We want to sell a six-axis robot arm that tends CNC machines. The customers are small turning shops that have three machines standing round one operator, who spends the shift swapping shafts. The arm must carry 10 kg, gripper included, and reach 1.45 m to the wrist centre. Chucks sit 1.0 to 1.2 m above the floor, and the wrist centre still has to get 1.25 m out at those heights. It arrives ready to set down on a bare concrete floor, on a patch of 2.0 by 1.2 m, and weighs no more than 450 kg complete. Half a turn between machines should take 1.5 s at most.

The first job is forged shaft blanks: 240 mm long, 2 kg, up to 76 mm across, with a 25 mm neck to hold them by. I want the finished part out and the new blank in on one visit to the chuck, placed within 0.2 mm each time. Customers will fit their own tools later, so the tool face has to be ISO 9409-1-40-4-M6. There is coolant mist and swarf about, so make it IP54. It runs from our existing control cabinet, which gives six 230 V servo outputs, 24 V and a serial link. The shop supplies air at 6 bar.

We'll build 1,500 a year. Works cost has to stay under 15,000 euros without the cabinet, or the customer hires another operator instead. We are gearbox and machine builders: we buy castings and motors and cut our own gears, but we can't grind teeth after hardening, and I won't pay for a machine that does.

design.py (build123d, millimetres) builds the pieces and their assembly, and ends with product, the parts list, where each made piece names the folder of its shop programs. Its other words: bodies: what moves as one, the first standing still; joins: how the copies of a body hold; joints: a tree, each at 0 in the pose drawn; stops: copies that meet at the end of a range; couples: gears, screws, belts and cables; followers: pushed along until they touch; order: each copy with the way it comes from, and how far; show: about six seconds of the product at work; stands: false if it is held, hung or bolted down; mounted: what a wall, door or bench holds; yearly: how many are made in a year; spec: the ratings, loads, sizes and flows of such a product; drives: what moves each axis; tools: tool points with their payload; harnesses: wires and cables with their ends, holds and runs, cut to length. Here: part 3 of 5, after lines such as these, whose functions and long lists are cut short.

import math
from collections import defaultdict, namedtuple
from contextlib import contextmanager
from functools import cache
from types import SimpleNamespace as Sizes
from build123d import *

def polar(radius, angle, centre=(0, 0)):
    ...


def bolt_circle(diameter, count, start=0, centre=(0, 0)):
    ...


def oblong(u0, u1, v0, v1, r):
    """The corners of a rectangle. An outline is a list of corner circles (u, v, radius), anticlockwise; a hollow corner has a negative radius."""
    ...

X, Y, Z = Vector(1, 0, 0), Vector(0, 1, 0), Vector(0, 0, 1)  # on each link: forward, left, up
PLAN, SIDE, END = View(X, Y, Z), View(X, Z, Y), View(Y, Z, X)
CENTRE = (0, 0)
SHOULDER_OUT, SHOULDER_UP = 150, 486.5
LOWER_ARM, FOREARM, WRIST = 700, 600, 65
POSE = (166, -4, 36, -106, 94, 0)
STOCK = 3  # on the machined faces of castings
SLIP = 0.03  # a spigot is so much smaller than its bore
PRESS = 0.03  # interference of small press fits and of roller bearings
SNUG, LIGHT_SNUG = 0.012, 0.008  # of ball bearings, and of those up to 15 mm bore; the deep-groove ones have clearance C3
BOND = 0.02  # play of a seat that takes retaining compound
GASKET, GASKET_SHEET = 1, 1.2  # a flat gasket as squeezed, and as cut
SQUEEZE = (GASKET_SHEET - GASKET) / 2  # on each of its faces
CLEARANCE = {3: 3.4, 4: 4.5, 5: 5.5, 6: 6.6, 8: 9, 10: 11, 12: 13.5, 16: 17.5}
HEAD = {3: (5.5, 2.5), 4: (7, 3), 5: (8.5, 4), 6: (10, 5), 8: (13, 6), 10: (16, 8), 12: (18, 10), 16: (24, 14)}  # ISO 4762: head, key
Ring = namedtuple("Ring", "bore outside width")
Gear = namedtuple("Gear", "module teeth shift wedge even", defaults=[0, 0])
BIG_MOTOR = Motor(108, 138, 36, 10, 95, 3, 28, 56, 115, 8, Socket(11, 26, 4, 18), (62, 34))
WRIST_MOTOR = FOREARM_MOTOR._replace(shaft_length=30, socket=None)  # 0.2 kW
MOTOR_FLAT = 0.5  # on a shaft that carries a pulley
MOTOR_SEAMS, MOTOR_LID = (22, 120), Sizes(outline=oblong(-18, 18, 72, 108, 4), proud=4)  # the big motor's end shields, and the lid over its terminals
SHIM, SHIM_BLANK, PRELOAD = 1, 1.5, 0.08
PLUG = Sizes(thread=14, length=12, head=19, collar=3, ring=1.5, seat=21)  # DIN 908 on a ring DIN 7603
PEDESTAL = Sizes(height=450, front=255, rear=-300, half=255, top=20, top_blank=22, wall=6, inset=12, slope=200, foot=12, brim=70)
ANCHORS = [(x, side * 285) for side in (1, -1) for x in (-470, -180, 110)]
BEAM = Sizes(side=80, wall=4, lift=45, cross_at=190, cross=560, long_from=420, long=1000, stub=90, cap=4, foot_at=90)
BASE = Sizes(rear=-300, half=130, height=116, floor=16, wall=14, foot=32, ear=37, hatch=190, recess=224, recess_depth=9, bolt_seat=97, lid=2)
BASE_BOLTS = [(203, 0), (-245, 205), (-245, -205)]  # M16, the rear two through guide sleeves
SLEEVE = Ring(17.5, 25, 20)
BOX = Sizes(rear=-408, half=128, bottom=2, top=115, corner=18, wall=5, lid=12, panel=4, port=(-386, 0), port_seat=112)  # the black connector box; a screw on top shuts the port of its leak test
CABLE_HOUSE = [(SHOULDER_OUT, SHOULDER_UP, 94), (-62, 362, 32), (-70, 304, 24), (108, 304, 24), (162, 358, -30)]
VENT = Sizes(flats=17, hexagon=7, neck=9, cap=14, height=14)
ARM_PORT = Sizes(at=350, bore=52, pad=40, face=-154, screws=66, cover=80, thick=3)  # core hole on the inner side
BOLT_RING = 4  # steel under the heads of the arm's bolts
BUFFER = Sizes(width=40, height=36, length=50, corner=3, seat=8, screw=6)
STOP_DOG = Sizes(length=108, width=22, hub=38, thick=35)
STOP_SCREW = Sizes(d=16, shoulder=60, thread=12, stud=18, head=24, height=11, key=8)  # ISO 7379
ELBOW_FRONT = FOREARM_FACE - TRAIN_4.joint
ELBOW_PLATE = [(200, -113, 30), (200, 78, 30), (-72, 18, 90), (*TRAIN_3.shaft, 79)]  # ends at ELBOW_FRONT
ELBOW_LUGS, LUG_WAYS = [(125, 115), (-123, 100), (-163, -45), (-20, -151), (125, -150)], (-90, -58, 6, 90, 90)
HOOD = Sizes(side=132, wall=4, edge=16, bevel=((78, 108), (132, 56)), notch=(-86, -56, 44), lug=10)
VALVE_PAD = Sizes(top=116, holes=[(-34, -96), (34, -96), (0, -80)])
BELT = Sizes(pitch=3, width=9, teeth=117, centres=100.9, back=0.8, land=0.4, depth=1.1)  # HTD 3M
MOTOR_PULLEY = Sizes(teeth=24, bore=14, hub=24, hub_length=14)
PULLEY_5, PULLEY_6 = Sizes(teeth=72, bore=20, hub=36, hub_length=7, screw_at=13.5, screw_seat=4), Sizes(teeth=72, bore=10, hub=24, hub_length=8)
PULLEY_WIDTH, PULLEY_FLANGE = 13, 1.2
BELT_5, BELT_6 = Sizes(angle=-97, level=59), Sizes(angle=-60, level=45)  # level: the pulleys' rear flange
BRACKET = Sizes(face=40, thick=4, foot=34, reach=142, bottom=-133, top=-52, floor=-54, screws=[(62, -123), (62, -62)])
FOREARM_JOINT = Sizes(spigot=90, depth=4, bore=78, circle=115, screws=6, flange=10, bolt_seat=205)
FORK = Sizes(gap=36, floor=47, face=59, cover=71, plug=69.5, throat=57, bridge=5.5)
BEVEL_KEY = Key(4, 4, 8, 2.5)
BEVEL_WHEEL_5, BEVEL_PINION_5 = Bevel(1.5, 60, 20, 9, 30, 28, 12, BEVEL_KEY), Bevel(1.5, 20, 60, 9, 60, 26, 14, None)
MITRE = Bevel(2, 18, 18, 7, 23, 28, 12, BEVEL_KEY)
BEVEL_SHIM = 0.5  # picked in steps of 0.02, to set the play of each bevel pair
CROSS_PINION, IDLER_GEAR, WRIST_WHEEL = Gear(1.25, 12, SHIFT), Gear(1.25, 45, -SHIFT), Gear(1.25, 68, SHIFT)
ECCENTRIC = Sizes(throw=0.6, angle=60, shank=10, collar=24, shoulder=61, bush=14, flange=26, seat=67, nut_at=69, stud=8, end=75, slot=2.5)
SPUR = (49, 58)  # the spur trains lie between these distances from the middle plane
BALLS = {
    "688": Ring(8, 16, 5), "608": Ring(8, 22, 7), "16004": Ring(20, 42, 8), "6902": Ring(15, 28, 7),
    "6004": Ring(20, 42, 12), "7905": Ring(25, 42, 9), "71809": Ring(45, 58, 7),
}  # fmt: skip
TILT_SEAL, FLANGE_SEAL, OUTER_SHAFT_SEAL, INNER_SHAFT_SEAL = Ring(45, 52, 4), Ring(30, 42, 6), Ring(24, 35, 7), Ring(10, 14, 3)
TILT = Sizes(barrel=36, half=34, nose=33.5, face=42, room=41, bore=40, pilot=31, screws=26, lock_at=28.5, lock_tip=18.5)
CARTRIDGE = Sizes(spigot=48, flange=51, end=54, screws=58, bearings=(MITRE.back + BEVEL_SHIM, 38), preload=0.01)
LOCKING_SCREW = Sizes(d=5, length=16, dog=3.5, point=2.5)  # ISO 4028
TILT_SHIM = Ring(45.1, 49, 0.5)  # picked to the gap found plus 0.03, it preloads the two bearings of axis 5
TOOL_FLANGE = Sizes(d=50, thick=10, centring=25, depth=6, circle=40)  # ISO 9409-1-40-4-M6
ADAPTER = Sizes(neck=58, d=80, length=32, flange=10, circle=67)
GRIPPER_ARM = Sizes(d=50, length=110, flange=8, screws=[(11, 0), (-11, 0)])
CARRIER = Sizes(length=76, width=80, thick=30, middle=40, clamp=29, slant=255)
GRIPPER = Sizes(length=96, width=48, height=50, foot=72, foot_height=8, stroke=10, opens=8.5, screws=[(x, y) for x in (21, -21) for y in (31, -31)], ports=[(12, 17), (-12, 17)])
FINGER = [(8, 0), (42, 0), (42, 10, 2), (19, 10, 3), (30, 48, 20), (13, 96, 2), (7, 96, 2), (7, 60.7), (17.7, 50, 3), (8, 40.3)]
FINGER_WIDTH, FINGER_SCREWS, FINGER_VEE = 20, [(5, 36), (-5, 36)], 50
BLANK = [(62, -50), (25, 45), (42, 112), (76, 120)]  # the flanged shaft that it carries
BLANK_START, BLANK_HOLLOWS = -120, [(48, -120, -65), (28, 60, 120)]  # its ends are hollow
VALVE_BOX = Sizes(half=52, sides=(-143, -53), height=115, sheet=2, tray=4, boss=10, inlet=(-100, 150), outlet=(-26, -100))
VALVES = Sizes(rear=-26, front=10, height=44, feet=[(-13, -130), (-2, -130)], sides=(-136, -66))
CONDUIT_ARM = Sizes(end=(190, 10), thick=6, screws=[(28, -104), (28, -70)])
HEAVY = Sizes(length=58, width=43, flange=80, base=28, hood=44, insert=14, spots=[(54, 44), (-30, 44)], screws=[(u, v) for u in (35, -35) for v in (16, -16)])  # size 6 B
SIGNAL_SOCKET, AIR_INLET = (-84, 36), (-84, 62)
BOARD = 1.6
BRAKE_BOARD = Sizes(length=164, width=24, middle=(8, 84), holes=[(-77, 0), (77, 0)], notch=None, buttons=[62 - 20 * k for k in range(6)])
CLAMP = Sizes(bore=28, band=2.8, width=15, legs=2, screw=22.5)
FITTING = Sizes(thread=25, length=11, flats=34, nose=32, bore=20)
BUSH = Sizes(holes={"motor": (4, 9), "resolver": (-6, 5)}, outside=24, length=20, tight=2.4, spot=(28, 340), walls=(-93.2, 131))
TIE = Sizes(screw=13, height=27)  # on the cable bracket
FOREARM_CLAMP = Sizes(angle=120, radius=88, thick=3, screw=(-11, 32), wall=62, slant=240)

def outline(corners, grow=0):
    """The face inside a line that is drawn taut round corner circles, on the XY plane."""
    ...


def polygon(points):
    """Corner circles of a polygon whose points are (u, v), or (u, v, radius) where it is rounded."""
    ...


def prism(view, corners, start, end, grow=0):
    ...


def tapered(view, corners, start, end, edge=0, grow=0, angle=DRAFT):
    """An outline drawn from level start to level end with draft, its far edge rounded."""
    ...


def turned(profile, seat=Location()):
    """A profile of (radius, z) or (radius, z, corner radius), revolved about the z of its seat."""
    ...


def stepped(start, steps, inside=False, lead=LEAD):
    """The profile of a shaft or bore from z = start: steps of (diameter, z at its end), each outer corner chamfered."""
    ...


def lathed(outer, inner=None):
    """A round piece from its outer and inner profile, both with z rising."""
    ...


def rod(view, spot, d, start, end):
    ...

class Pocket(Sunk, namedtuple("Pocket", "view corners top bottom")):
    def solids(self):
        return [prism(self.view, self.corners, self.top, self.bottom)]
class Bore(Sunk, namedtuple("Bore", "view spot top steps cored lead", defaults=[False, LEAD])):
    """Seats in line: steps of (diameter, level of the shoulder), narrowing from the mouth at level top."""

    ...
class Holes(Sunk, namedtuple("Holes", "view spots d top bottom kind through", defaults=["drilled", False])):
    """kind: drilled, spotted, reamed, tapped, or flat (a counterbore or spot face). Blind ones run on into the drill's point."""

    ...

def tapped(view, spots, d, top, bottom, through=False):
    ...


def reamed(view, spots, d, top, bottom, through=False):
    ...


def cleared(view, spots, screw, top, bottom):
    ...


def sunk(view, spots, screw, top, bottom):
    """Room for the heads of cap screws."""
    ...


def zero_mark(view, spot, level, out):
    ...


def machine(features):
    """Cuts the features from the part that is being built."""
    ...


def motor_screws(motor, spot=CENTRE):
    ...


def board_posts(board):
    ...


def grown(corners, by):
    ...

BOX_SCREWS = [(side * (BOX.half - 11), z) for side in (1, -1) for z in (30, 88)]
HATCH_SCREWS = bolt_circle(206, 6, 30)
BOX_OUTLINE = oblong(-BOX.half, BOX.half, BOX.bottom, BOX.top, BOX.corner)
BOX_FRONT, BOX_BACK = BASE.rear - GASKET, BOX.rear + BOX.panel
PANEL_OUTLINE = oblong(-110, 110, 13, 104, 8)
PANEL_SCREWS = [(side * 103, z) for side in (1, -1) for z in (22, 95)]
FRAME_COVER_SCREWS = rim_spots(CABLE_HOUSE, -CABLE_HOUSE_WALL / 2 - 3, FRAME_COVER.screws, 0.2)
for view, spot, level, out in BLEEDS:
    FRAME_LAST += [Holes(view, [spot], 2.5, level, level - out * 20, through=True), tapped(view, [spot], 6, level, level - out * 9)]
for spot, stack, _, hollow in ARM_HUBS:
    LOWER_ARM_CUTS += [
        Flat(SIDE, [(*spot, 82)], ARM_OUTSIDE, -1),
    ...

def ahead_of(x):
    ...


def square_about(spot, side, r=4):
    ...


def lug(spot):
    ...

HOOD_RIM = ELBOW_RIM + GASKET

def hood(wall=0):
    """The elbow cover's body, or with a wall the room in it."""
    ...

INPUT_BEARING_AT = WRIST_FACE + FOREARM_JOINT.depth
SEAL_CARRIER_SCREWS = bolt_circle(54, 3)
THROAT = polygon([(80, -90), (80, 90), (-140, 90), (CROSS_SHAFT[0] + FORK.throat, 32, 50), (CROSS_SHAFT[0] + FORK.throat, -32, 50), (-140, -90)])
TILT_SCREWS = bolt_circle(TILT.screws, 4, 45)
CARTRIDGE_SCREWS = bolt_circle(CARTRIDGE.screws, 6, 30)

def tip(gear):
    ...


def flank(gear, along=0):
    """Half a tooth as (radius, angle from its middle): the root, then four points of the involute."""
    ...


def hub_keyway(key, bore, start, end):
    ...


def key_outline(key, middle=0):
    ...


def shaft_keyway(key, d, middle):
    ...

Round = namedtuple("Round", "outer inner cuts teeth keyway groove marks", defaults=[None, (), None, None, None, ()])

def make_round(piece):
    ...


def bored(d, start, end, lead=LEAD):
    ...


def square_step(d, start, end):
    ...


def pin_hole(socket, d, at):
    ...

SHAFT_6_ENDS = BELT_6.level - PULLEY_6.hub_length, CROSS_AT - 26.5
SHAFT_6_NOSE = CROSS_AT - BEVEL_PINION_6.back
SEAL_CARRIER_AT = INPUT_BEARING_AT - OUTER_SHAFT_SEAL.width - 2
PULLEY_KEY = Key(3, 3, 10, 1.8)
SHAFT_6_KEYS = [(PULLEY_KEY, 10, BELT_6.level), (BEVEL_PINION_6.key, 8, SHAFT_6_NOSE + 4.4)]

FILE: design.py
# From ground shafting 10 h6 with a hard skin, on which its needles and its seal run.
INNER_SHAFT = Round(stepped(SHAFT_6_ENDS[0], [(10, SHAFT_6_NOSE), (8 + SNUG, SHAFT_6_ENDS[1])], lead=0.3), None, [shaft_keyway(*key) for key in SHAFT_6_KEYS])
THRUST_WASHER = Round(square_step(18, 0, 1.5), square_step(10.2, 0, 1.5))
SEAL_CARRIER = Round(
    stepped(SEAL_CARRIER_AT, [(66, INPUT_BEARING_AT)], lead=0.5),
    stepped(SEAL_CARRIER_AT, [(28, SEAL_CARRIER_AT + 1.5), (OUTER_SHAFT_SEAL.outside, INPUT_BEARING_AT)], inside=True, lead=0.4),
    [cleared(PLAN, SEAL_CARRIER_SCREWS, 4, SEAL_CARRIER_AT, INPUT_BEARING_AT)],
)

# Across the wrist, from its middle plane
CROSS_KEY_AT, MITRE_KEY_AT, MITRE_WEB = 23, 19, 14
TILT_BEARING = BALLS["71809"]
CROSS_SHIM = Ring(8.1, 10.4, BEVEL_SHIM)  # one at each end: they set the bevel wheel and leave the shaft 0.02 of end float
CROSS_SHOULDERS = FORK.bridge + BEVEL_SHIM + 0.02, FORK.face + 1 - BEVEL_SHIM
CROSS_PINION_SHAFT = Round(
    [(3.7, 1), *square_step(8 + LIGHT_SNUG, 1.3, CROSS_SHOULDERS[0]), *square_step(10, CROSS_SHOULDERS[0], 12), (5.5, 12), *square_step(12 + PRESS, 12.5, BEVEL_WHEEL_5.back), *square_step(tip(CROSS_PINION), BEVEL_WHEEL_5.back, SPUR[1] + 0.5)]
    + [*square_step(12, SPUR[1] + 0.5, CROSS_SHOULDERS[1]), *square_step(8, CROSS_SHOULDERS[1], FORK.face + 7.2), (3.7, FORK.face + 7.5)],
    cuts=[shaft_keyway(BEVEL_KEY, 12, CROSS_KEY_AT)],
    teeth=(CROSS_PINION, BEVEL_WHEEL_5.back, SPUR[1] + 0.5),
)
# Of each ball bearing in steel only the ring that turns against its load is tight.
IDLER_BEARING = BALLS["16004"]
IDLER_WHEEL = Round(square_step(tip(IDLER_GEAR), *SPUR), stepped(SPUR[0], [(IDLER_BEARING.outside - 4, SPUR[0] + 1), (IDLER_BEARING.outside - SNUG, SPUR[1])], inside=True, lead=0.3), teeth=(IDLER_GEAR, *SPUR))
IDLER_JOURNAL = IDLER_BEARING.bore - BOND, SPUR[0] + 1, SPUR[1]
IDLER_PIN = Round(
    stepped(IDLER_JOURNAL[1], [(ECCENTRIC.collar, ECCENTRIC.shoulder), (ECCENTRIC.shank - BOND, ECCENTRIC.seat - 0.5), (ECCENTRIC.stud, ECCENTRIC.end)], lead=0.3),
    cuts=[Pocket(PLAN, [(u, 0, ECCENTRIC.slot / 2) for u in (-5, 5)], ECCENTRIC.end, ECCENTRIC.end - 2)],
)
BUSH_FLANGE, BUSH_END = ECCENTRIC.nut_at - ECCENTRIC.seat, ECCENTRIC.nut_at - ECCENTRIC.shoulder - 0.2
IDLER_BUSH = Round(
    [*square_step(ECCENTRIC.flange, 0, BUSH_FLANGE), *square_step(ECCENTRIC.bush - BOND, BUSH_FLANGE, BUSH_END - 0.3), (ECCENTRIC.bush / 2 - 0.3, BUSH_END)],
    cuts=[reamed(PLAN, [(ECCENTRIC.throw, 0)], ECCENTRIC.shank, 0, BUSH_END, through=True), Holes(PLAN, bolt_circle(20, 2, 90), 3, 0, BUSH_FLANGE, through=True)],  # for a pin spanner
)
TILT_WHEEL_SEAT = SPUR[1] - 7
TILT_WHEEL = Round(
    [*stepped(TILT.pilot, [(TILT.bore - BOND, TILT.half + 0.5), (TILT_BEARING.bore, FORK.floor + TILT_SHIM.width), (TILT_SHIM.outside, SPUR[0])], lead=0.3)[:-2], (TILT_SHIM.outside / 2, SPUR[0]), *square_step(tip(WRIST_WHEEL), *SPUR)],
    cuts=[sunk(PLAN, TILT_SCREWS, 5, SPUR[1], TILT_WHEEL_SEAT), cleared(PLAN, TILT_SCREWS, 5, TILT_WHEEL_SEAT, TILT.pilot), Holes(PLAN, [(0, TILT.screws / 2)], 4.1, SPUR[1], TILT.pilot, through=True)],
    teeth=(WRIST_WHEEL, *SPUR),
)
TRUNNION_BEARINGS = MITRE.back + BEVEL_SHIM, SPUR[0] - 1 - BALLS["6902"].width
TRUNNION_SEAT = BALLS["6902"].outside
# It is pressed in up to its shoulder; the locking screw's point stands in the groove, whichever way it is turned.
TRUNNION = Round(
    stepped(TRUNNION_BEARINGS[0], [(TILT.bore + PRESS, TILT.half), (TILT_BEARING.bore, FORK.floor), (TILT_SHIM.outside, SPUR[0] - 0.5)], lead=0.3),
    stepped(TRUNNION_BEARINGS[0], [(TRUNNION_SEAT, TRUNNION_BEARINGS[0] + BALLS["6902"].width), (25, TRUNNION_BEARINGS[1]), (TRUNNION_SEAT, SPUR[0] - 0.5)], inside=True, lead=0.3),
    groove=(2 * TILT.lock_tip, TILT.lock_at - 1.8, TILT.lock_at + 1.8),
)
MITRE_SHOULDER = MITRE.back + BEVEL_SHIM + 0.4
MITRE_SEAT = [(5.7, MITRE_WEB + 0.3), *square_step(MITRE.bore + PRESS, MITRE_WEB + 0.6, MITRE_SHOULDER)]
ROLL_SHIM, FLANGE_SHIM = Ring(12.2, 18, BEVEL_SHIM), Ring(12.2, 29, BEVEL_SHIM)  # behind the mitre gears; they bear on the inner rings only
RAM_HOLES = Holes(PLAN, bolt_circle(39, 3, 60), 8, SPUR[1], SPUR[0], through=True)  # the press reaches the trunnion through them
MITRE_CUTS = [shaft_keyway(BEVEL_KEY, MITRE.bore, MITRE_KEY_AT), tapped(PLAN, [CENTRE], 4, MITRE_WEB + 0.3, MITRE_WEB + 13)]
ROLL_WHEEL = Round(
    [*MITRE_SEAT, *square_step(15 + LIGHT_SNUG, MITRE_SHOULDER, SPUR[0] - 1), *square_step(18, SPUR[0] - 1, SPUR[0]), *square_step(tip(WRIST_WHEEL), *SPUR)], cuts=[*MITRE_CUTS, RAM_HOLES], teeth=(WRIST_WHEEL, *SPUR)
)

# Along axis 6, from the wrist centre
FLANGE_BEARING = BALLS["7905"]
FLANGE_SHOULDER = CARTRIDGE.bearings[1] + FLANGE_BEARING.width
FLANGE_SCREWS = bolt_circle(TOOL_FLANGE.circle, 4, 45)
FLANGE_DOWEL = (0, TOOL_FLANGE.circle / 2)
BEARING_CARTRIDGE = Round(
    stepped(CARTRIDGE.bearings[0], [(CARTRIDGE.spigot - SLIP, TILT.face), (2 * TILT.nose, CARTRIDGE.flange), (49, CARTRIDGE.end)], lead=0.5),
    stepped(CARTRIDGE.bearings[0], [(FLANGE_BEARING.outside, CARTRIDGE.bearings[0] + FLANGE_BEARING.width), (38, CARTRIDGE.bearings[1]), (FLANGE_BEARING.outside, CARTRIDGE.end)], inside=True, lead=0.4),
    [cleared(PLAN, CARTRIDGE_SCREWS, 4, CARTRIDGE.flange, TILT.face)],
    marks=[zero_mark(END, (0, CARTRIDGE.flange - 4), TILT.nose, 1)],
)
FLANGE_SHAFT = Round(
    [*MITRE_SEAT, *stepped(MITRE_SHOULDER, [(FLANGE_BEARING.bore + SNUG, FLANGE_SHOULDER), (FLANGE_SEAL.bore, WRIST - TOOL_FLANGE.thick), (TOOL_FLANGE.d, WRIST)], lead=0.4)],
    None,
    [*MITRE_CUTS, Bore(PLAN, CENTRE, WRIST, [(TOOL_FLANGE.centring, WRIST - TOOL_FLANGE.depth)], lead=0.5)]
    + [tapped(PLAN, FLANGE_SCREWS, 6, WRIST, WRIST - TOOL_FLANGE.thick, through=True), reamed(PLAN, [FLANGE_DOWEL], 6, WRIST, WRIST - 6.2)],
    marks=[zero_mark(END, (0, WRIST - TOOL_FLANGE.thick / 2), TOOL_FLANGE.d / 2, 1)],
)
GEAR_WASHER = Ring(4.5, 15, 3)


def make_idler_pin():
    d, start, end = IDLER_JOURNAL
    with BuildPart() as pin:
        add(make_round(IDLER_PIN))
        with Locations((-ECCENTRIC.throw, 0)):
            add(lathed(square_step(2 * d, start, end), [(d / 2 - 0.3, start), *square_step(d, start + 0.3, end)]), mode=Mode.SUBTRACT)
    return pin.part


def plain(ring):
    return Round(square_step(ring.outside, 0, ring.width), square_step(ring.bore, 0, ring.width))


def spacer(ring, levels, preload=0):
    """Between the inner rings of two bearings, which the mitre gear's screw clamps. It is ground to the measured land between the outer rings, less the preload."""
    return plain(Ring(ring.bore + 0.2, ring.bore + 4, levels[1] - levels[0] - ring.width - preload))


ROLL_SPACER, FLANGE_SPACER = spacer(BALLS["6902"], TRUNNION_BEARINGS), spacer(FLANGE_BEARING, CARTRIDGE.bearings, CARTRIDGE.preload)

# ================================================================ gripper

ARM_SCREWS = bolt_circle(ADAPTER.circle, 4)
CARRIER_AT = ADAPTER.length + GRIPPER_ARM.length
GRIPPER_ADAPTER = Round(
    stepped(-4, [(TOOL_FLANGE.centring - SLIP, 0), (ADAPTER.neck, ADAPTER.length - ADAPTER.flange), (ADAPTER.d, ADAPTER.length)]),
    stepped(-4, [(18, ADAPTER.length - 6), (TOOL_FLANGE.centring, ADAPTER.length)], inside=True, lead=0.5),
    [
        sunk(PLAN, FLANGE_SCREWS, 6, ADAPTER.length, 11),
        cleared(PLAN, FLANGE_SCREWS, 6, 11, 0),
        reamed(PLAN, [FLANGE_DOWEL], 6, ADAPTER.length, 0, through=True),
        tapped(PLAN, ARM_SCREWS, 6, ADAPTER.length, ADAPTER.length - ADAPTER.flange, through=True),
    ],
)
GRIPPER_TUBE = Round(
    [*stepped(-4, [(TOOL_FLANGE.centring - SLIP, 0), (ADAPTER.d, GRIPPER_ARM.flange), (GRIPPER_ARM.d, GRIPPER_ARM.length), (12 - SLIP, GRIPPER_ARM.length + 4)])],
    None,
    [cleared(PLAN, ARM_SCREWS, 6, 0, GRIPPER_ARM.flange), tapped(PLAN, GRIPPER_ARM.screws, 6, GRIPPER_ARM.length, GRIPPER_ARM.length - 14)],
)
CARRIER_HOLES = [(CARRIER.middle + u, v) for x, y in GRIPPER.screws for u, v in ((x, y), (y, x))]
CARRIER_SEAT = 24
CARRIER_CUTS = [
    Bore(END, CENTRE, 0, [(12, 5)], lead=0.4),
    cleared(END, GRIPPER_ARM.screws, 6, 0, CARRIER_SEAT + 1),
    sunk(END, GRIPPER_ARM.screws, 6, CARRIER.length, CARRIER_SEAT),
    tapped(PLAN, CARRIER_HOLES, 6, CARRIER.thick / 2, -CARRIER.thick / 2, through=True),
    tapped(SIDE, [(CARRIER.clamp, 0)], 6, CARRIER.width / 2, CARRIER.width / 2 - 13),
]


def make_gripper_carrier():
    with BuildPart() as carrier:
        Box(CARRIER.length, CARRIER.width, CARRIER.thick, align=(Align.MIN, Align.CENTER, Align.CENTER))
        machine(CARRIER_CUTS)
    return carrier.part


FINGER_CUTS = [cleared(PLAN, FINGER_SCREWS, 4, 0, FINGER[2][1])]


def make_finger():
    with BuildPart() as finger:
        add(prism(END, polygon(FINGER), -FINGER_WIDTH / 2, FINGER_WIDTH / 2))
        machine(FINGER_CUTS)
    return finger.part


# ================================================================ plate, sheet and tube

# A flat piece on the XY plane: its outline, the outlines cut out of it, and holes that are drilled after cutting.
Plate = namedtuple("Plate", "thick corners windows cuts", defaults=[(), ()])


def round_holes(spots, d):
    return [[(*spot, d / 2)] for spot in spots]


def plate_face(plate):
    return Face(outline(plate.corners).outer_wire(), [outline(window).outer_wire() for window in plate.windows])


def make_plate(plate):
    with BuildPart() as part:
        extrude(plate_face(plate), amount=plate.thick, dir=Z)
        machine(plate.cuts)
    return part.part


BOX_HALF = PEDESTAL.half - PEDESTAL.inset
BOX_ENDS = PEDESTAL.rear + PEDESTAL.inset, PEDESTAL.front - PEDESTAL.inset
WALL_HEIGHT = PEDESTAL.height - PEDESTAL.top - PEDESTAL.foot
APRON_LEAN = math.degrees(math.atan2(PEDESTAL.slope, WALL_HEIGHT))
APRON_LENGTH = (WALL_HEIGHT - PEDESTAL.wall * math.sin(math.radians(APRON_LEAN))) / math.cos(math.radians(APRON_LEAN))
PEDESTAL_TOE = BOX_ENDS[0] - PEDESTAL.slope
PEDESTAL_CLAMPS = [(x, y) for x in (-150, 130) for y in (110, -110)]  # holes that hold it on the mill
PEDESTAL_TOP = Plate(
    PEDESTAL.top,
    oblong(PEDESTAL.rear, PEDESTAL.front, -PEDESTAL.half, PEDESTAL.half, 10),
    [[(0, 0, BASE.recess / 2 + 3)]],  # under the base's hatch
    [
        cleared(PLAN, PEDESTAL_CLAMPS, 6, PEDESTAL.top, 0),
        tapped(PLAN, BASE_BOLTS, 16, PEDESTAL.top, 0, through=True),
        *[Bore(PLAN, bolt, PEDESTAL.top, [(SLEEVE.outside, PEDESTAL.top - 4)]) for bolt in BASE_BOLTS[1:]],
    ],
)
PEDESTAL_FOOT = Plate(
    PEDESTAL.foot,
    oblong(PEDESTAL_TOE - 20, PEDESTAL.front + 10, -BOX_HALF - PEDESTAL.brim, BOX_HALF + PEDESTAL.brim, 12),
    [oblong(PEDESTAL_TOE + 40, BOX_ENDS[1] - 40, 25 - BOX_HALF, BOX_HALF - 25, 30), *round_holes(ANCHORS, 22)],
)
PEDESTAL_SIDE = Plate(PEDESTAL.wall, polygon([(PEDESTAL_TOE, 0), (BOX_ENDS[1], 0), (BOX_ENDS[1], WALL_HEIGHT), (BOX_ENDS[0], WALL_HEIGHT)]))
PEDESTAL_FRONT = Plate(PEDESTAL.wall, oblong(PEDESTAL.wall - BOX_HALF, BOX_HALF - PEDESTAL.wall, 0, WALL_HEIGHT, 0))
PEDESTAL_APRON = Plate(PEDESTAL.wall, oblong(PEDESTAL.wall - BOX_HALF, BOX_HALF - PEDESTAL.wall, 0, APRON_LENGTH, 0))
BEAM_CAP = Plate(BEAM.cap, square_about(CENTRE, BEAM.side - 2, 7))
BASE_HATCH = Plate(BASE.lid, [(0, 0, BASE.recess / 2 - 2)], round_holes(HATCH_SCREWS, CLEARANCE[5]))
HATCH_GASKET = BASE_HATCH._replace(thick=GASKET_SHEET, windows=[[(0, 0, BASE.hatch / 2)], *BASE_HATCH.windows])
BOX_GASKET = Plate(GASKET_SHEET, grown(BOX_OUTLINE, -0.5), [oblong(-108, 108, BOX.bottom + 8, BOX.top - 8, 12), *round_holes(BOX_SCREWS, 7)])
FRAME_GASKET = Plate(GASKET_SHEET, grown(CABLE_HOUSE, -3.5), [grown(CABLE_HOUSE, -17.5), *round_holes(FRAME_COVER_SCREWS, 6.6)])
ARM_PORT_COVER = Plate(ARM_PORT.thick, [(0, 0, ARM_PORT.cover / 2)], round_holes(bolt_circle(ARM_PORT.screws, 2, 90), CLEARANCE[5]))
ARM_PORT_GASKET = ARM_PORT_COVER._replace(thick=GASKET_SHEET, windows=[[(0, 0, ARM_PORT.bore / 2)], *ARM_PORT_COVER.windows])


def stop_dog():
    g, s = STOP_DOG, STOP_SCREW
    half, neck = g.width / 2, math.sqrt((g.hub / 2 + 8.1) ** 2 - (g.width / 2 + 8) ** 2)
    cuts = [Holes(PLAN, [CENTRE], s.head + 1, g.thick, g.thick - s.height, "flat"), Holes(PLAN, [CENTRE], s.d + 0.25, g.thick - s.height, 0, through=True)]
    return Plate(g.thick, [(0, 0, g.hub / 2), (neck, -half - 8, -8), (g.length, 0, half), (neck, half + 8, -8)], cuts=cuts)


BUFFER_BLOCK = Plate(
    BUFFER.length,
    oblong(-BUFFER.width / 2, BUFFER.width / 2, -BUFFER.height / 2, BUFFER.height / 2, BUFFER.corner),
    cuts=[sunk(PLAN, [CENTRE], BUFFER.screw, BUFFER.length, BUFFER.seat), cleared(PLAN, [CENTRE], BUFFER.screw, BUFFER.seat, 0)],
)


def cup_shim(s):
    return Ring(s.near.outside - 12, s.near.outside - 0.6, SHIM + PRELOAD)


def bolt_ring(s):
    return Plate(BOLT_RING, [(0, 0, s.bolt_circle / 2 + 10.5)], [[(0, 0, s.bore / 2 + 1)], *round_holes(bolt_circle(s.bolt_circle, 8, 22.5), CLEARANCE[s.bolt])])


def beam_foot_hole(length):
    return cleared(SIDE, [(0, length - BEAM.foot_at)], 12, -BEAM.side / 2, BEAM.wall - BEAM.side / 2)


def make_beam(length, foot=False):
    section = square_about(CENTRE, BEAM.side, 2 * BEAM.wall)
    with BuildPart() as beam:
        extrude(plate_face(Plate(length, section, [grown(section, -BEAM.wall)])), amount=length, dir=Z)
        machine([beam_foot_hole(length)] * foot)
    return beam.part


# A bent piece: a floor on the XY plane from x = 0 to length, and upright walls at its start and end, which are drawn in (y, z).
Folded = namedtuple("Folded", "thick width length heights floor walls cuts", defaults=[(), ((), ()), ()])


def bend_radius(piece):
    return piece.thick


def make_folded(piece):
    t, r, end, (first, last) = piece.thick, bend_radius(piece), piece.length, piece.heights
    section = [(t, t, r), (t, first), (0, first), (0, 0, r + t)]
    section += [(end, 0, r + t), (end, last), (end - t, last), (end - t, t, r)] if last else [(end, 0), (end, t)]
    with BuildPart() as part:
        add(prism(SIDE, polygon(section), *piece.width))
        for window in piece.floor:
            add(prism(PLAN, window, 0, t), mode=Mode.SUBTRACT)
        for x, windows in zip((0, end - t), piece.walls):
            for window in windows:
                add(prism(END, window, x, x + t), mode=Mode.SUBTRACT)
        machine(piece.cuts)
    return part.part


def belt_motor_spot(belt):
    return polar(BELT.centres, belt.angle)


def motor_slots(belt):
    """The motor slides along the belt to tighten it. The bracket's y is the elbow's -z."""
    motor = belt_motor_spot(belt)
    holes = [(motor, WRIST_MOTOR.pilot / 2 + 0.25)] + [(spot, CLEARANCE[WRIST_MOTOR.bolt] / 2) for spot in motor_screws(WRIST_MOTOR, motor)]
    return [[(-z, y - BRACKET.floor, r) for y, z in (polar(way, belt.angle, spot) for way in (-1.5, 1.5))] for spot, r in holes]


MOTOR_BRACKET = Folded(
    BRACKET.thick, (-BRACKET.top, -BRACKET.bottom), BRACKET.foot, (BRACKET.reach, 0),
    round_holes([(x - BRACKET.face, -z) for x, z in BRACKET.screws], CLEARANCE[6]), (motor_slots(BELT_5) + motor_slots(BELT_6), ()),
)  # fmt: skip

CABLE_BRACKET = Folded(2, (-10, 10), 22, (TIE.height + 16, 0), round_holes([(TIE.screw, 0)], CLEARANCE[6]), ([[(y, TIE.height + z, 1.5) for y in (-3, 3)] for z in (-10, 10)], ()))

VALVE_FLOOR, VALVE_ROOF = VALVE_PAD.top + VALVE_BOX.tray, VALVE_PAD.top + VALVE_BOX.height
VALVE_SIDES = VALVE_BOX.sides[0] + VALVE_BOX.sheet + GASKET, VALVE_BOX.sides[1] - VALVE_BOX.sheet - GASKET
# The tray is a length of hollow extrusion with a boss in each corner, and a lid on a gasket shuts each end. The valves exhaust through the conduit.
VALVE_OUTLINE = oblong(-VALVE_BOX.half, VALVE_BOX.half, VALVE_PAD.top, VALVE_ROOF, VALVE_BOX.boss / 2)
VALVE_LID_SCREWS = [corner[:2] for corner in VALVE_OUTLINE]


def valve_room():
    b, points = VALVE_BOX, []
    for side, z, up in ((1, VALVE_PAD.top, 1), (1, VALVE_ROOF, -1), (-1, VALVE_ROOF, -1), (-1, VALVE_PAD.top, 1)):
        points += [(side * (b.half - u), z + up * v, r) for u, v, r in ((b.boss, b.tray, 1.5), (b.boss, b.boss, 4), (b.tray, b.boss, 1.5))][:: side * up]
    return polygon(points)


VALVE_TRAY_CUTS = [
    Holes(END, [VALVE_BOX.inlet], FITTING.thread + 0.5, VALVE_BOX.half, VALVE_BOX.half - VALVE_BOX.tray, through=True),
    Holes(PLAN, [VALVE_BOX.outlet], FITTING.thread + 0.5, VALVE_ROOF, VALVE_ROOF - VALVE_BOX.tray, through=True),
    cleared(PLAN, CONDUIT_ARM.screws, 6, VALVE_ROOF, VALVE_ROOF - VALVE_BOX.tray),
    cleared(PLAN, VALVE_PAD.holes[:2], 8, VALVE_PAD.top, VALVE_FLOOR),
    cleared(PLAN, VALVES.feet, 4, VALVE_PAD.top, VALVE_FLOOR),
    *[tapped(SIDE, VALVE_LID_SCREWS, 4, y, y + way * 10.5) for y, way in zip(VALVE_SIDES, (1, -1))],
]


def make_valve_tray():
    with BuildPart() as tray:
        add(prism(SIDE, VALVE_OUTLINE, *VALVE_SIDES))
        add(prism(SIDE, valve_room(), *VALVE_SIDES), mode=Mode.SUBTRACT)
        machine(VALVE_TRAY_CUTS)
    return tray.part


VALVE_LID = Plate(VALVE_BOX.sheet, VALVE_OUTLINE, round_holes(VALVE_LID_SCREWS, CLEARANCE[4]))
VALVE_GASKET = VALVE_LID._replace(thick=GASKET_SHEET, windows=[valve_room(), *VALVE_LID.windows])
CONDUIT_BAR = Plate(CONDUIT_ARM.thick, [(*CONDUIT_ARM.screws[0], 14), (*CONDUIT_ARM.end, 12), (*CONDUIT_ARM.screws[1], 14)], round_holes([*CONDUIT_ARM.screws, CONDUIT_ARM.end], CLEARANCE[6]))
# An angle under two of the wrist's screws; its floor points at the forearm's axis.
FOREARM_BRACKET = Folded(
    FOREARM_CLAMP.thick, (-36, 36), 45, (FOREARM_CLAMP.wall, 0),
    [[(FOREARM_CLAMP.radius, 0, 51)], *round_holes([polar(FOREARM_JOINT.circle / 2, angle, (FOREARM_CLAMP.radius, 0)) for angle in (150, 210)], CLEARANCE[6])],
    (round_holes([FOREARM_CLAMP.screw], CLEARANCE[6]), ()),
)  # fmt: skip

HEAVY_SCREWS = [(y + u, z + v) for y, z in HEAVY.spots for u, v in HEAVY.screws]
BUTTONS = [(BRAKE_BOARD.middle[0] + u, BRAKE_BOARD.middle[1]) for u in BRAKE_BOARD.buttons]
PANEL_BACK = BOX_BACK - GASKET
PANEL_FACE = PANEL_BACK - BOX.panel

CONNECTOR_PANEL = Plate(
    BOX.panel,
    PANEL_OUTLINE,
    [oblong(y - 26, y + 26, z - 17.5, z + 17.5, 2) for y, z in HEAVY.spots] + round_holes(BUTTONS, 8.5) + round_holes([SIGNAL_SOCKET, AIR_INLET], 14.3),
    [tapped(PLAN, HEAVY_SCREWS, 4, 0, BOX.panel, through=True), cleared(PLAN, PANEL_SCREWS, 4, 0, BOX.panel), cleared(PLAN, board_posts(BRAKE_BOARD), 3, 0, BOX.panel)],
)
# The buttons lie 5 mm deep in its holes: only a fingertip reaches them
BUTTON_GUARD = Plate(6, [(*spot, 12) for spot in board_posts(BRAKE_BOARD)], round_holes(BUTTONS, 13), [cleared(PLAN, board_posts(BRAKE_BOARD), 3, 0, 6)])
# It reaches in under the buttons, and seals their holes too.
PANEL_GASKET = Plate(GASKET_SHEET, PANEL_OUTLINE, [oblong(-98, 98, 20, 75, 8), *round_holes(PANEL_SCREWS, CLEARANCE[4]), *round_holes(BUTTONS, 8.5), *round_holes(board_posts(BRAKE_BOARD), 7)])


def make_elbow_gasket():
    with BuildPart() as gasket:
        with BuildSketch():
            add([outline(corners, -0.5) for corners in (ELBOW_PLATE, *map(lug, ELBOW_LUGS))])
            for corners in (grown(ELBOW_PLATE, -7), oblong(ELBOW_FRONT - GASKET, 300, -200, 200, 0), *round_holes(ELBOW_LUGS, CLEARANCE[6])):
                add(outline(corners), mode=Mode.SUBTRACT)
        extrude(amount=GASKET_SHEET)
    return gasket.part


def make_nose_gasket():
    """Between the elbow cover's front edge and the cover of gearbox 4."""
    edge = hood(0) - hood(HOOD.wall + 2) - prism(SIDE, square_about(CENTRE, 600), HOOD_RIM, HOOD_RIM - 2 * STOCK)
    with BuildPart() as gasket:
        add(END.plane(ELBOW_FRONT - GASKET).to_local_coords((edge - ahead_of(ELBOW_FRONT - GASKET)).faces().sort_by(Axis.X)[-1]))
        extrude(amount=GASKET_SHEET, dir=Z)
    return gasket.part


def make_wrist_damper():
    """A wedge in the fork's throat, which the tilt body meets just beyond either end of its range"""
    with BuildPart() as damper:
        with BuildSketch():
            add(outline(THROAT))
            add(outline(polygon([(-70, -18), (-48, -18), (-38.8, 0, 8), (-48, 18), (-70, 18)])), mode=Mode.INTERSECT)
        extrude(amount=10)
    return damper.part


def board_outline(board):
    x, y = board.length / 2, board.width / 2
    points = [(-x, y), (-x, -y), (x, -y), (x, y)]
    if board.notch:
        left, right, floor = board.notch
        points += [(right, y), (right, floor), (left, floor), (left, y)]
    return polygon([(*point, 3) for point in points])


def make_board(board):
    return make_plate(Plate(BOARD, board_outline(board), round_holes(board.holes, 3.2)))


# ================================================================ bought parts


@cache
def make_screw(d, length):
    head, key = HEAD[d]
    with BuildPart() as screw:
        add(lathed([(d / 2 - 0.5, -length), *square_step(d, 0.5 - length, 0), *square_step(head, 0, 0.9 * d), (head / 2 - 0.1 * d, d)]))
        with BuildSketch(Plane.XY.offset(d)):
            RegularPolygon(key / 2, 6, major_radius=False)
        extrude(amount=-0.55 * d, mode=Mode.SUBTRACT)
    return screw.part


def make_hexagon(flats, height, bore=0, stud=(0, 0)):
    """Nuts, standoffs and hexagon bolts."""
    with BuildPart() as part:
        with BuildSketch():
            RegularPolygon(flats / 2, 6, major_radius=False)
        extrude(amount=height)
        if bore:
            add(rod(PLAN, CENTRE, bore, max(height - 2.5 * bore, 2) if stud[0] else 0, height), mode=Mode.SUBTRACT)
        if stud[0]:
            add(rod(PLAN, CENTRE, stud[0], -stud[1], 0))
    return part.part


def make_oil_plug():
    with BuildPart() as plug:
        add(lathed([*square_step(PLUG.thread, PLUG.ring - PLUG.length, 0), *square_step(PLUG.head - 1, 0, PLUG.ring), *square_step(PLUG.head, PLUG.ring, PLUG.ring + PLUG.collar)]))
        with BuildSketch(Plane.XY.offset(PLUG.ring + PLUG.collar)):
            RegularPolygon(3, 6, major_radius=False)
        extrude(amount=-7, mode=Mode.SUBTRACT)
    return plug.part


def make_vent_valve():
    v = VENT
    with BuildPart() as valve:
        add(lathed(stepped(PLUG.ring - PLUG.length, [(PLUG.thread, 0), (PLUG.head - 1, PLUG.ring), (v.neck, v.hexagon + 2), (v.cap, v.height)], lead=0.5)))
        add(hexagon(v.flats, PLUG.ring, v.hexagon))
    return valve.part


def make_shoulder_screw():
    s = STOP_SCREW
    with BuildPart() as screw:
        add(lathed(stepped(-s.stud, [(s.thread, 0), (s.d - SLIP, s.shoulder), (s.head, s.shoulder + s.height)], lead=0.3)))
        with BuildSketch(Plane.XY.offset(s.shoulder + s.height)):
            RegularPolygon(s.key / 2, 6, major_radius=False)
        extrude(amount=-6, mode=Mode.SUBTRACT)
    return screw.part


def make_locking_screw():
    s = LOCKING_SCREW
    return lathed(stepped(-s.length, [(s.dog, s.point - s.length), (s.d, 0)], lead=0.2))


def make_dowel(d, length):
    return lathed(stepped(0, [(d, length)], lead=0.5))


def make_ring(bore, outside, width):
    return lathed(square_step(outside, 0, width), square_step(bore, 0, width))


def make_spring(spring):
    return make_ring(spring.outside - 2 * spring.wire, spring.outside, spring.fitted)


def make_o_ring(bore, cord):
    return Solid.make_torus((bore + cord) / 2, cord / 2)


def make_key(key):
    return prism(END, key_outline(key), 0, key.height)


def make_seal(seal):
    """A lip seal with its open side up."""
    section = [(0.93, 0), (1, 0.1), (1, 1), (0.76, 1), (0.72, 0.28), (0.36, 0.28), (0.36, 0.56), (0.48, 0.66), (0.36, 0.95), (0.25, 0.95), (0, 0.72), (0.2, 0.28), (0.22, 0)]
    return turned([(seal.bore / 2 + across * (seal.outside - seal.bore) / 2, along * seal.width) for across, along in section])


def cup_raceway(b, z):
    return b.outside / 2 - 0.3 * (b.outside - b.bore) / 2 + 0.18 * z


def make_taper_cup(b):
    return lathed(stepped(0, [(b.outside, b.cup)], lead=0.6), [(cup_raceway(b, z), z) for z in (0, b.cup)])


def make_taper_cone(b):
    rib = b.bore / 2 + 0.36 * (b.outside - b.bore) / 2
    rollers = [(cup_raceway(b, z) - 0.04, z) for z in (2, b.cup)]
    return lathed([(rib - 2.5, 0.2), (rib - 2.5, 2), *rollers, (rib + 2, b.cup), (rib + 2, b.width)], bored(b.bore, 0.2, b.width, 0.6))


def ball_race(b):
    return b.bore + 0.32 * (b.outside - b.bore)


def make_ball_outer(b):
    return lathed(stepped(0, [(b.outside, b.width)], lead=0.3), square_step(ball_race(b) + 0.1, 0, b.width))


def make_ball_inner(b):
    return make_ring(b.bore, ball_race(b), b.width)


def make_needle_cup(b):
    return lathed(square_step(b.outside, 0, b.width), [*square_step(b.bore + 1, 0, 1), *square_step(b.outside - 1.6, 1, b.width - 1), *square_step(b.bore + 1, b.width - 1, b.width)])


def make_needles(b):
    return lathed(square_step(b.outside - 1.66, 1.05, b.width - 1.05), square_step(b.bore, 1.05, b.width - 1.05))


def motor_sockets(m):
    """The connector block at the motor's rear, and the mouths of its power and its resolver socket, which face the flange."""
    height = 30 if m is BIG_MOTOR else 13
    half = 28 if m is BIG_MOTOR else 17
    middle = m.square / 2 + height / 2
    return oblong(0, m.square / 2 + height, -half, half, 3), (middle, -0.45 * half), (middle, 0.55 * half)


def motor_rotor_steps(m):
    """Front journal, magnets, brake disc, rear journal and resolver rotor."""
    return [(m.shaft, 0.14 * m.length), (0.5 * m.square, 0.66 * m.length), (m.shaft, 0.8 * m.length), (0.62 * m.square, 0.85 * m.length), (m.shaft, m.length + 6), (0.36 * m.square, m.length + m.cap - 8)]


def make_motor_case(m):
    half, (block, power, resolver) = m.square / 2, motor_sockets(m)
    with BuildPart() as case:
        add(prism(PLAN, square_about(CENTRE, m.square, m.bolt), 0, m.flange))
        add(prism(PLAN, square_about(CENTRE, m.square - 2, m.bolt), m.flange, m.length))
        for spot in bolt_circle(m.bolts + 2 * m.bolt, 4, 45):
            add(rod(PLAN, spot, 4.2 * m.bolt, m.flange, m.length), mode=Mode.SUBTRACT)
        add(tapered(PLAN, [(0, 0, 0.8 * half)], m.length, m.length + m.cap, 3))
        add(prism(PLAN, block, m.length, m.length + m.cap - 4))
        add(lathed(stepped(-m.nose, [(m.pilot - SLIP, 1)], lead=0.5)))
        if m.neck:
            add(lathed(stepped(-m.neck[1], [(m.neck[0], 0)], lead=2)))
            add(tapered(SIDE, MOTOR_LID.outline, half - 2, half + MOTOR_LID.proud, 2))
            for z in MOTOR_SEAMS:
                add(prism(PLAN, square_about(CENTRE, m.square), z, z + 1) - prism(PLAN, square_about(CENTRE, m.square - 4), z, z + 1), mode=Mode.SUBTRACT)
        for spot in motor_screws(m):
            add(rod(PLAN, spot, CLEARANCE[m.bolt], 0, m.flange), mode=Mode.SUBTRACT)
        room = [(d + (0.06 if d == m.shaft else 1), z + (0.05 if d > m.shaft else -0.05)) for d, z in motor_rotor_steps(m)]
        add(lathed(stepped(-m.shaft_length, room, lead=0)), mode=Mode.SUBTRACT)
    return case.part


def make_motor_rotor(m):
    with BuildPart() as rotor:
        add(lathed(stepped(-m.shaft_length, motor_rotor_steps(m), lead=0.4)))
        if m.socket:
            add(rod(PLAN, CENTRE, m.socket.d, -m.shaft_length, m.socket.depth - m.shaft_length), mode=Mode.SUBTRACT)
            machine([pin_hole(m.socket, m.shaft, m.socket.pin_at - m.shaft_length)])
        else:
            add(prism(PLAN, oblong(m.shaft / 2 - MOTOR_FLAT, m.shaft, -m.shaft, m.shaft, 0), -m.shaft_length, -m.nose - 2), mode=Mode.SUBTRACT)
    return rotor.part


def make_bevel(b):
    """A straight bevel gear; the apex of its cones is the origin, and a tooth points along x."""
    m, cone = b.module, math.atan2(b.teeth, b.mate)
    heel = m * math.hypot(b.teeth, b.mate) / 2
    toe = 1 - b.face / heel
    virtual = Gear(m, b.teeth / math.cos(cone), 0)

    def spot(height, share=1):
        return (share * (heel * math.sin(cone) + height * math.cos(cone)), share * (heel * math.cos(cone) - height * math.sin(cone)))

    def gap(share):
        half = [polar(r, 180 / virtual.teeth - a) for r, a in flank(virtual)]
        half = [(along - m * virtual.teeth / 2, across) for along, across in half]
        half.append((half[-1][0] + 0.6, half[-1][1] + 0.3))
        return Wire.make_polygon([(spot(h, share)[0], side * share * w, spot(h, share)[1]) for side in (1, -1) for h, w in half[::side]])

    web, rim = spot(-1.6 * m, toe), spot(-1.6 * m)
    web_level = MITRE_WEB if b is MITRE else min(web[1], b.back - 23) if b is BEVEL_PINION_5 else web[1]
    profile = [(web[0] - 0.3, web_level), spot(m, toe), spot(m), rim, *([(b.hub / 2, rim[1] + 0.7)] if b.hub / 2 < rim[0] else [(rim[0], rim[1] + 1.5), (b.hub / 2, rim[1] + 1.5)]), (b.hub / 2, b.back)]
    with BuildPart() as gear:
        add(lathed(profile, square_step(b.bore, web_level, b.back)))
        if b.key:
            add(hub_keyway(b.key, b.bore, web_level, b.back), mode=Mode.SUBTRACT)
        with PolarLocations(0, b.teeth, 180 / b.teeth):
            add(Solid.make_loft([gap(toe - 0.015), gap(1.015)], ruled=True), mode=Mode.SUBTRACT)
    return gear.part


def pitch_radius(pulley):
    return pulley.teeth * BELT.pitch / (2 * math.pi)


def make_pulley(p):
    """Flanged, from z = 0; the hub, with a set screw or slit for a clamp screw, lies above the teeth."""
    r, middle, end = pitch_radius(p) - BELT.land, PULLEY_WIDTH + p.hub_length / 2, PULLEY_WIDTH + p.hub_length
    with BuildPart() as pulley:
        add(lathed(stepped(0, [(2 * r + 4, PULLEY_FLANGE), (2 * r, PULLEY_WIDTH - PULLEY_FLANGE), (2 * r + 4, PULLEY_WIDTH), (p.hub, end)], lead=0), square_step(p.bore, 0, end)))
        if p is PULLEY_6:
            add(hub_keyway(PULLEY_KEY, p.bore, 0, end), mode=Mode.SUBTRACT)
        if p is PULLEY_5:
            add(prism(PLAN, oblong(0, p.hub, -0.5, 0.5, 0), PULLEY_WIDTH, end), mode=Mode.SUBTRACT)
            add(prism(PLAN, oblong(-4, p.hub, -p.hub, p.hub, 0), PULLEY_WIDTH, PULLEY_WIDTH + 0.6), mode=Mode.SUBTRACT)
            spots = [(p.screw_at, middle)]
            machine([sunk(SIDE, spots, 3, p.hub / 2, p.screw_seat), cleared(SIDE, spots, 3, p.screw_seat, 0), tapped(SIDE, spots, 3, 0, -p.hub / 2, through=True)])
        else:
            add(rod(SIDE, (0, middle), 4, 0, p.hub / 2 + 1), mode=Mode.SUBTRACT)
        with BuildSketch(Plane.XY.offset(PULLEY_FLANGE)):
            with PolarLocations(r, p.teeth):
                Rectangle(2 * BELT.depth + 0.2, 1.9)
        extrude(amount=PULLEY_WIDTH - 2 * PULLEY_FLANGE, mode=Mode.SUBTRACT)
    return pulley.part


def make_belt():
    pitch_line = [(0, 0, pitch_radius(PULLEY_5)), (BELT.centres, 0, pitch_radius(MOTOR_PULLEY))]
    return make_plate(Plate(BELT.width, grown(pitch_line, BELT.back), [grown(pitch_line, -BELT.land)]))


def make_gripper_body():
    g = GRIPPER
    with BuildPart() as body:
        add(prism(PLAN, oblong(-g.width / 2 - 3, g.width / 2 + 3, -g.foot / 2 - 2, g.foot / 2 + 2, 4), 0, g.foot_height))
        add(prism(PLAN, oblong(-g.width / 2, g.width / 2, -23, 23, 5), g.foot_height, g.height))
        add(prism(PLAN, oblong(-14, 14, -g.length / 2, g.length / 2, 2), g.height - 24, g.height))
        for side in (1, -1):
            add(prism(SIDE, oblong(-10.03, 10.03, g.height - 14.03, g.height - 5.97, 0), side, side * (g.length / 2 - 2)), mode=Mode.SUBTRACT)
            add(prism(SIDE, oblong(-6.03, 6.03, g.height - 6, g.height, 0), side, side * (g.length / 2 - 2)), mode=Mode.SUBTRACT)
        machine([cleared(PLAN, g.screws, 6, 0, g.foot_height), tapped(END, g.ports, 5, g.width / 2, g.width / 2 - 6)])
    return body.part


def make_gripper_jaw():
    g = GRIPPER
    span = 1 + g.stroke - g.opens, g.length / 2 - 2 - g.opens
    with BuildPart() as jaw:
        add(prism(SIDE, oblong(-10, 10, g.height - 14, g.height - 6, 0), *span))
        add(prism(SIDE, oblong(-6, 6, g.height - 6, g.height + 1, 0), *span))
        add(prism(SIDE, oblong(-12, 12, g.height + 0.5, g.height + 10, 0), FINGER[0][0], FINGER[1][0]))
        for spot in FINGER_SCREWS:
            add(rod(PLAN, spot, 4, g.height + 2, g.height + 10), mode=Mode.SUBTRACT)
    return jaw.part


def make_blank():
    with BuildPart() as blank:
        add(lathed(stepped(BLANK_START, BLANK, lead=2)))
        add([rod(PLAN, CENTRE, *hollow) for hollow in BLANK_HOLLOWS], mode=Mode.SUBTRACT)
    return blank.part


def hexagon(flats, start, end):
    return prism(PLAN, polygon(bolt_circle(flats / math.cos(math.radians(30)), 6)), start, end)


def make_clamp():
    """Its screw stands at the origin; the conduit runs along y."""
    outside = CLAMP.bore / 2 + CLAMP.band
    with BuildPart() as clamp:
        add(rod(SIDE, CLAMP_EYE, 2 * outside, -CLAMP.width / 2, CLAMP.width / 2))
        add(prism(PLAN, polygon([(-CLAMP.screw - 2, -7), (7.5, -7, 6), (7.5, 7, 6), (-CLAMP.screw - 2, 7)]), 0, CLAMP.legs))
        add(rod(SIDE, CLAMP_EYE, CLAMP.bore, -CLAMP.width, CLAMP.width), mode=Mode.SUBTRACT)
        machine([cleared(PLAN, [CENTRE], 6, 0, CLAMP.legs)])
    return clamp.part


CLAMP_EYE = (-CLAMP.screw, CLAMP.bore / 2 + CLAMP.band + 0.2)


def make_conduit_fitting():
    f = FITTING
    with BuildPart() as fitting:
        add(lathed(stepped(-f.length, [(f.thread, 0), (f.flats - 2, 12), (f.flats + 2, f.nose)])))
        add(hexagon(f.flats, 0, 8))
        add(lathed(stepped(-f.length, [(f.bore, 12), (CLAMP.bore, f.nose)], inside=True)), mode=Mode.SUBTRACT)
    return fitting.part


def make_cable_bush():
    with BuildPart() as bush:
        add(lathed(stepped(-BUSH.length, [(BUSH.outside + BUSH.tight, 0), (BUSH.outside + 6, 3)])))
        add([rod(PLAN, (offset, 0), d, -BUSH.length, 3) for offset, d in BUSH.holes.values()], mode=Mode.SUBTRACT)
    return bush.part


def heavy_outline(length, width=HEAVY.width, r=4):
    return oblong(-length / 2, length / 2, -width / 2, width / 2, r)


def locking_pins():
    return rod(END, (-2, HEAVY.base + 10), 5, -HEAVY.length / 2 - 3, HEAVY.length / 2 + 3)


def make_heavy_socket():
    h = HEAVY
    with BuildPart() as socket:
        add(prism(PLAN, heavy_outline(h.flange), 0, 4))
        add(prism(PLAN, heavy_outline(h.length, h.width - 1), 4, h.base))
        add(prism(PLAN, heavy_outline(46, 32, 2), -h.insert, 0))
        add(prism(PLAN, heavy_outline(46, 32, 2), h.base - 12, h.base), mode=Mode.SUBTRACT)
        machine([cleared(PLAN, h.screws, 4, 0, 4)])
        for side in (1, -1):  # the locking lever
            add(prism(END, [(0, 16, 6), (-27, h.base + 14, 5), (0, h.base + 12, 5)][::-1], side * h.length / 2, side * (h.length / 2 + 2)))
        add(rod(END, (-27, h.base + 14), 8, -h.length / 2, h.length / 2))
        add(locking_pins(), mode=Mode.SUBTRACT)
    return socket.part


def make_heavy_plug():
    h = HEAVY
    with BuildPart() as plug:
        add(prism(PLAN, heavy_outline(h.length), h.base, h.base + h.hood))
        fillet(plug.faces().sort_by(Axis.Z)[-1].edges(), 3.5)
        add(prism(PLAN, heavy_outline(46, 32, 2), h.base - 11, h.base))
        add(locking_pins())
        add(lathed(stepped(h.width / 2, [(27, h.width / 2 + 6), (22, h.width / 2 + 10), (26, HEAVY_TAIL[1])], lead=2)).moved(SIDE.seat((0, HEAVY_TAIL[2]))))
    return plug.part


HEAVY_TAIL, SIGNAL_TAIL = (0, HEAVY.width / 2 + 24, HEAVY.base + 24), (0, 34, 38)  # where the floor cables leave their plugs


def make_bulkhead(nose):
    """A panel socket or an air union: thread M14 x 1.5 behind a hexagon."""
    with BuildPart() as bulkhead:
        add(lathed(stepped(-13, [(14, 0), (nose, 14)], lead=0.5)))
        add(hexagon(17, 0, 4))
    return bulkhead.part


def make_signal_plug():
    with BuildPart() as plug:
        add(lathed(stepped(4, [(19, 18), (16, 27), (20, 48)], lead=1.5)))
        add(lathed(stepped(0, [(17, 22), (13, SIGNAL_TAIL[1])], lead=1.5)).moved(SIDE.seat((0, SIGNAL_TAIL[2]))))
        add(rod(PLAN, CENTRE, 12, 4, 15), mode=Mode.SUBTRACT)
    return plug.part


def make_push_in():
    with BuildPart() as fitting:
        add(lathed(stepped(-4, [(5, 0), (7, 13), (9, 16)], lead=0.3)))
        add(hexagon(9, 0, 11))
    return fitting.part


VALVE_OUTLETS = [(x, y) for y in (-110, -90) for x in (-21, -10)]
VALVE_INPUTS = [(3, -110), (3, -90)]


def make_valve_terminal():
    """Manifold and two valves, where they stand on the elbow."""
    v = VALVES
    with BuildPart() as terminal:
        add(prism(PLAN, oblong(v.rear, v.front, *v.sides, 1), VALVE_FLOOR, VALVE_FLOOR + 18))
        for _, y in VALVE_INPUTS:
            add(prism(PLAN, oblong(v.rear, v.front, y - 9.5, y + 9.5, 1), VALVE_FLOOR + 18, VALVE_FLOOR + v.height))
        machine([tapped(PLAN, v.feet, 4, VALVE_FLOOR, VALVE_FLOOR + 8)])
    return terminal.part

# ================================================================ where the links stand

Link = namedtuple("Link", "body place")
ON_BASE = Link("base", Pos(0, 0, PEDESTAL.height) * Rot(0, 0, 90))
ON_FRAME = Link("frame", ON_BASE.place * Rot(0, 0, POSE[0]))
ON_ARM = Link("lower arm", ON_FRAME.place * Pos(SHOULDER_OUT, 0, SHOULDER_UP) * Rot(0, POSE[1], 0))
ON_ELBOW = Link("elbow", ON_ARM.place * Pos(0, 0, LOWER_ARM) * Rot(0, POSE[2], 0))
ON_FOREARM = Link("forearm", ON_ELBOW.place * Rot(POSE[3], 0, 0))
ON_TILT = Link("tilt", ON_FOREARM.place * Pos(FOREARM, 0, 0) * Rot(0, POSE[4], 0))
ON_TOOL = Link("tool", ON_TILT.place * Pos(WRIST, 0, 0) * Rot(POSE[5], 0, 0))
ON_HAND = Link("tool", ON_TOOL.place * Rot(90, 0, 0))


def point_on(link, *point):
    return [round(v, 4) for v in (link.place * Pos(*point)).position]


def way_on(link, way):
    return [round(v, 7) for v in (link.place * Pos(way)).position - link.place.position]


# ================================================================ the plan of assembly
# put() records a copy's place, body, join and step; the lists of the product are filled as the robot is built.

PLACES, BODIES = defaultdict(list), defaultdict(list, base=[])
JOINS, JOINTS, STOPS, COUPLES, FOLLOWERS, DRIVES, ORDER = ([] for _ in range(7))
BENCH = [ORDER]
SCREWS, DOWELS, PINS, KEYS, SEALS, O_RINGS, NEEDLES, HOLDS = ({} for _ in range(8))


def copy_of(name, link, seat=Location(), body=None):
    PLACES[name].append(link.place * seat)
    BODIES[body or link.body].append(f"{name}-{len(PLACES[name])}")
    return BODIES[body or link.body][-1]


def step(copies, link, way, travel, then=None):
    """then: a second move, where the first doesn't lead into the open."""
    moves = {"path": [way_on(link, way * travel), way_on(link, then)]} if then else {"from": way_on(link, way), "travel": travel} if way else {}
    BENCH[-1].append({"put": copies, **(moves if BENCH[-1] else {})})


def on(copy):
    """A copy's own coordinates."""
    name, number = copy.rsplit("-", 1)
    return Link(next(body for body, copies in BODIES.items() if copy in copies), PLACES[name][int(number) - 1])


def put(name, link, seat=Location(), way=None, travel=150, body=None, then=None, **joins):
    copy = copy_of(name, link, seat, body)
    step([copy], link, way, travel, then)
    JOINS.extend([copy, other, how] for how, other in joins.items())
    return copy


@contextmanager
def group(name, link, way=None, travel=250):
    """What is put inside is built aside, and then goes in as one."""
    BENCH.append([])
    yield
    steps = BENCH.pop()
    step(["@" + name], link, way, travel)
    BENCH[-1].insert(-1, {"group": name, "steps": steps})


def screws(d, length, link, view, spots, level, out, then=None, travel=None):
    """Cap screws whose heads bear at level and look along out. They are of class 12.9, and like the set screws go in with thread locker."""
    SCREWS[name := f"Screw M{d}x{length}"] = d, length
    copies = [copy_of(name, link, view.seat(spot, level, out)) for spot in spots]
    step(copies, link, view.w * out, travel or length + 20, then)
    return copies


def dowels(d, length, link, view, spots, level, out, into, body=None):
    DOWELS[name := f"Dowel {d}x{length}"] = d, length
    return [put(name, link, view.seat(spot, level, out), view.w * out, 40, body, press=into) for spot in spots]


def key_in(shaft, key, d, middle, link, seat, body=None):
    KEYS[name := f"Key {key.width}x{key.length}"] = key
    put(name, link, seat * Pos(d / 2 - key.sunk, 0, middle), Plane(seat).x_dir, 30, body, press=shaft)


def seal_in(housing, seal, link, seat, way):
    SEALS[name := f"Seal {seal.bore}x{seal.outside}"] = seal
    put(name, link, seat, way, 60, press=housing)


def o_ring(bore, cord):
    O_RINGS[name := f"O-ring {bore:.0f}x{cord}"] = bore, cord
    return name


def gasket(name, link, view, level, way, spot=CENTRE, travel=150):
    put(name, link, view.seat(spot, level - way * SQUEEZE, way), view.w * way, travel)


def bearing(name, link, seat, way, outer, inner, housing=None, shaft=None, travel=60, then=None):
    """Both rings of a bearing, on the bodies outer and inner; it is pressed into a housing or onto a shaft."""
    rings = [copy_of(f"{name} outer", link, seat, outer), copy_of(f"{name} inner", link, seat, inner)]
    step(rings, link, way, travel, then)
    JOINS.extend([ring, other, "press"] for ring, other in zip(rings, (housing, shaft)) if other)
    return rings


def needle_in(housing, needle, link, seat, way, outer, inner):
    NEEDLES[name := f"Needle bearing {needle.bore}"] = needle
    bearing(name, link, seat, way, outer, inner, housing)


def hold(name, how, copy, at, along):
    HOLDS[name] = {how: copy, "at": point_on(on(copy), *at), "along": way_on(on(copy), along)}
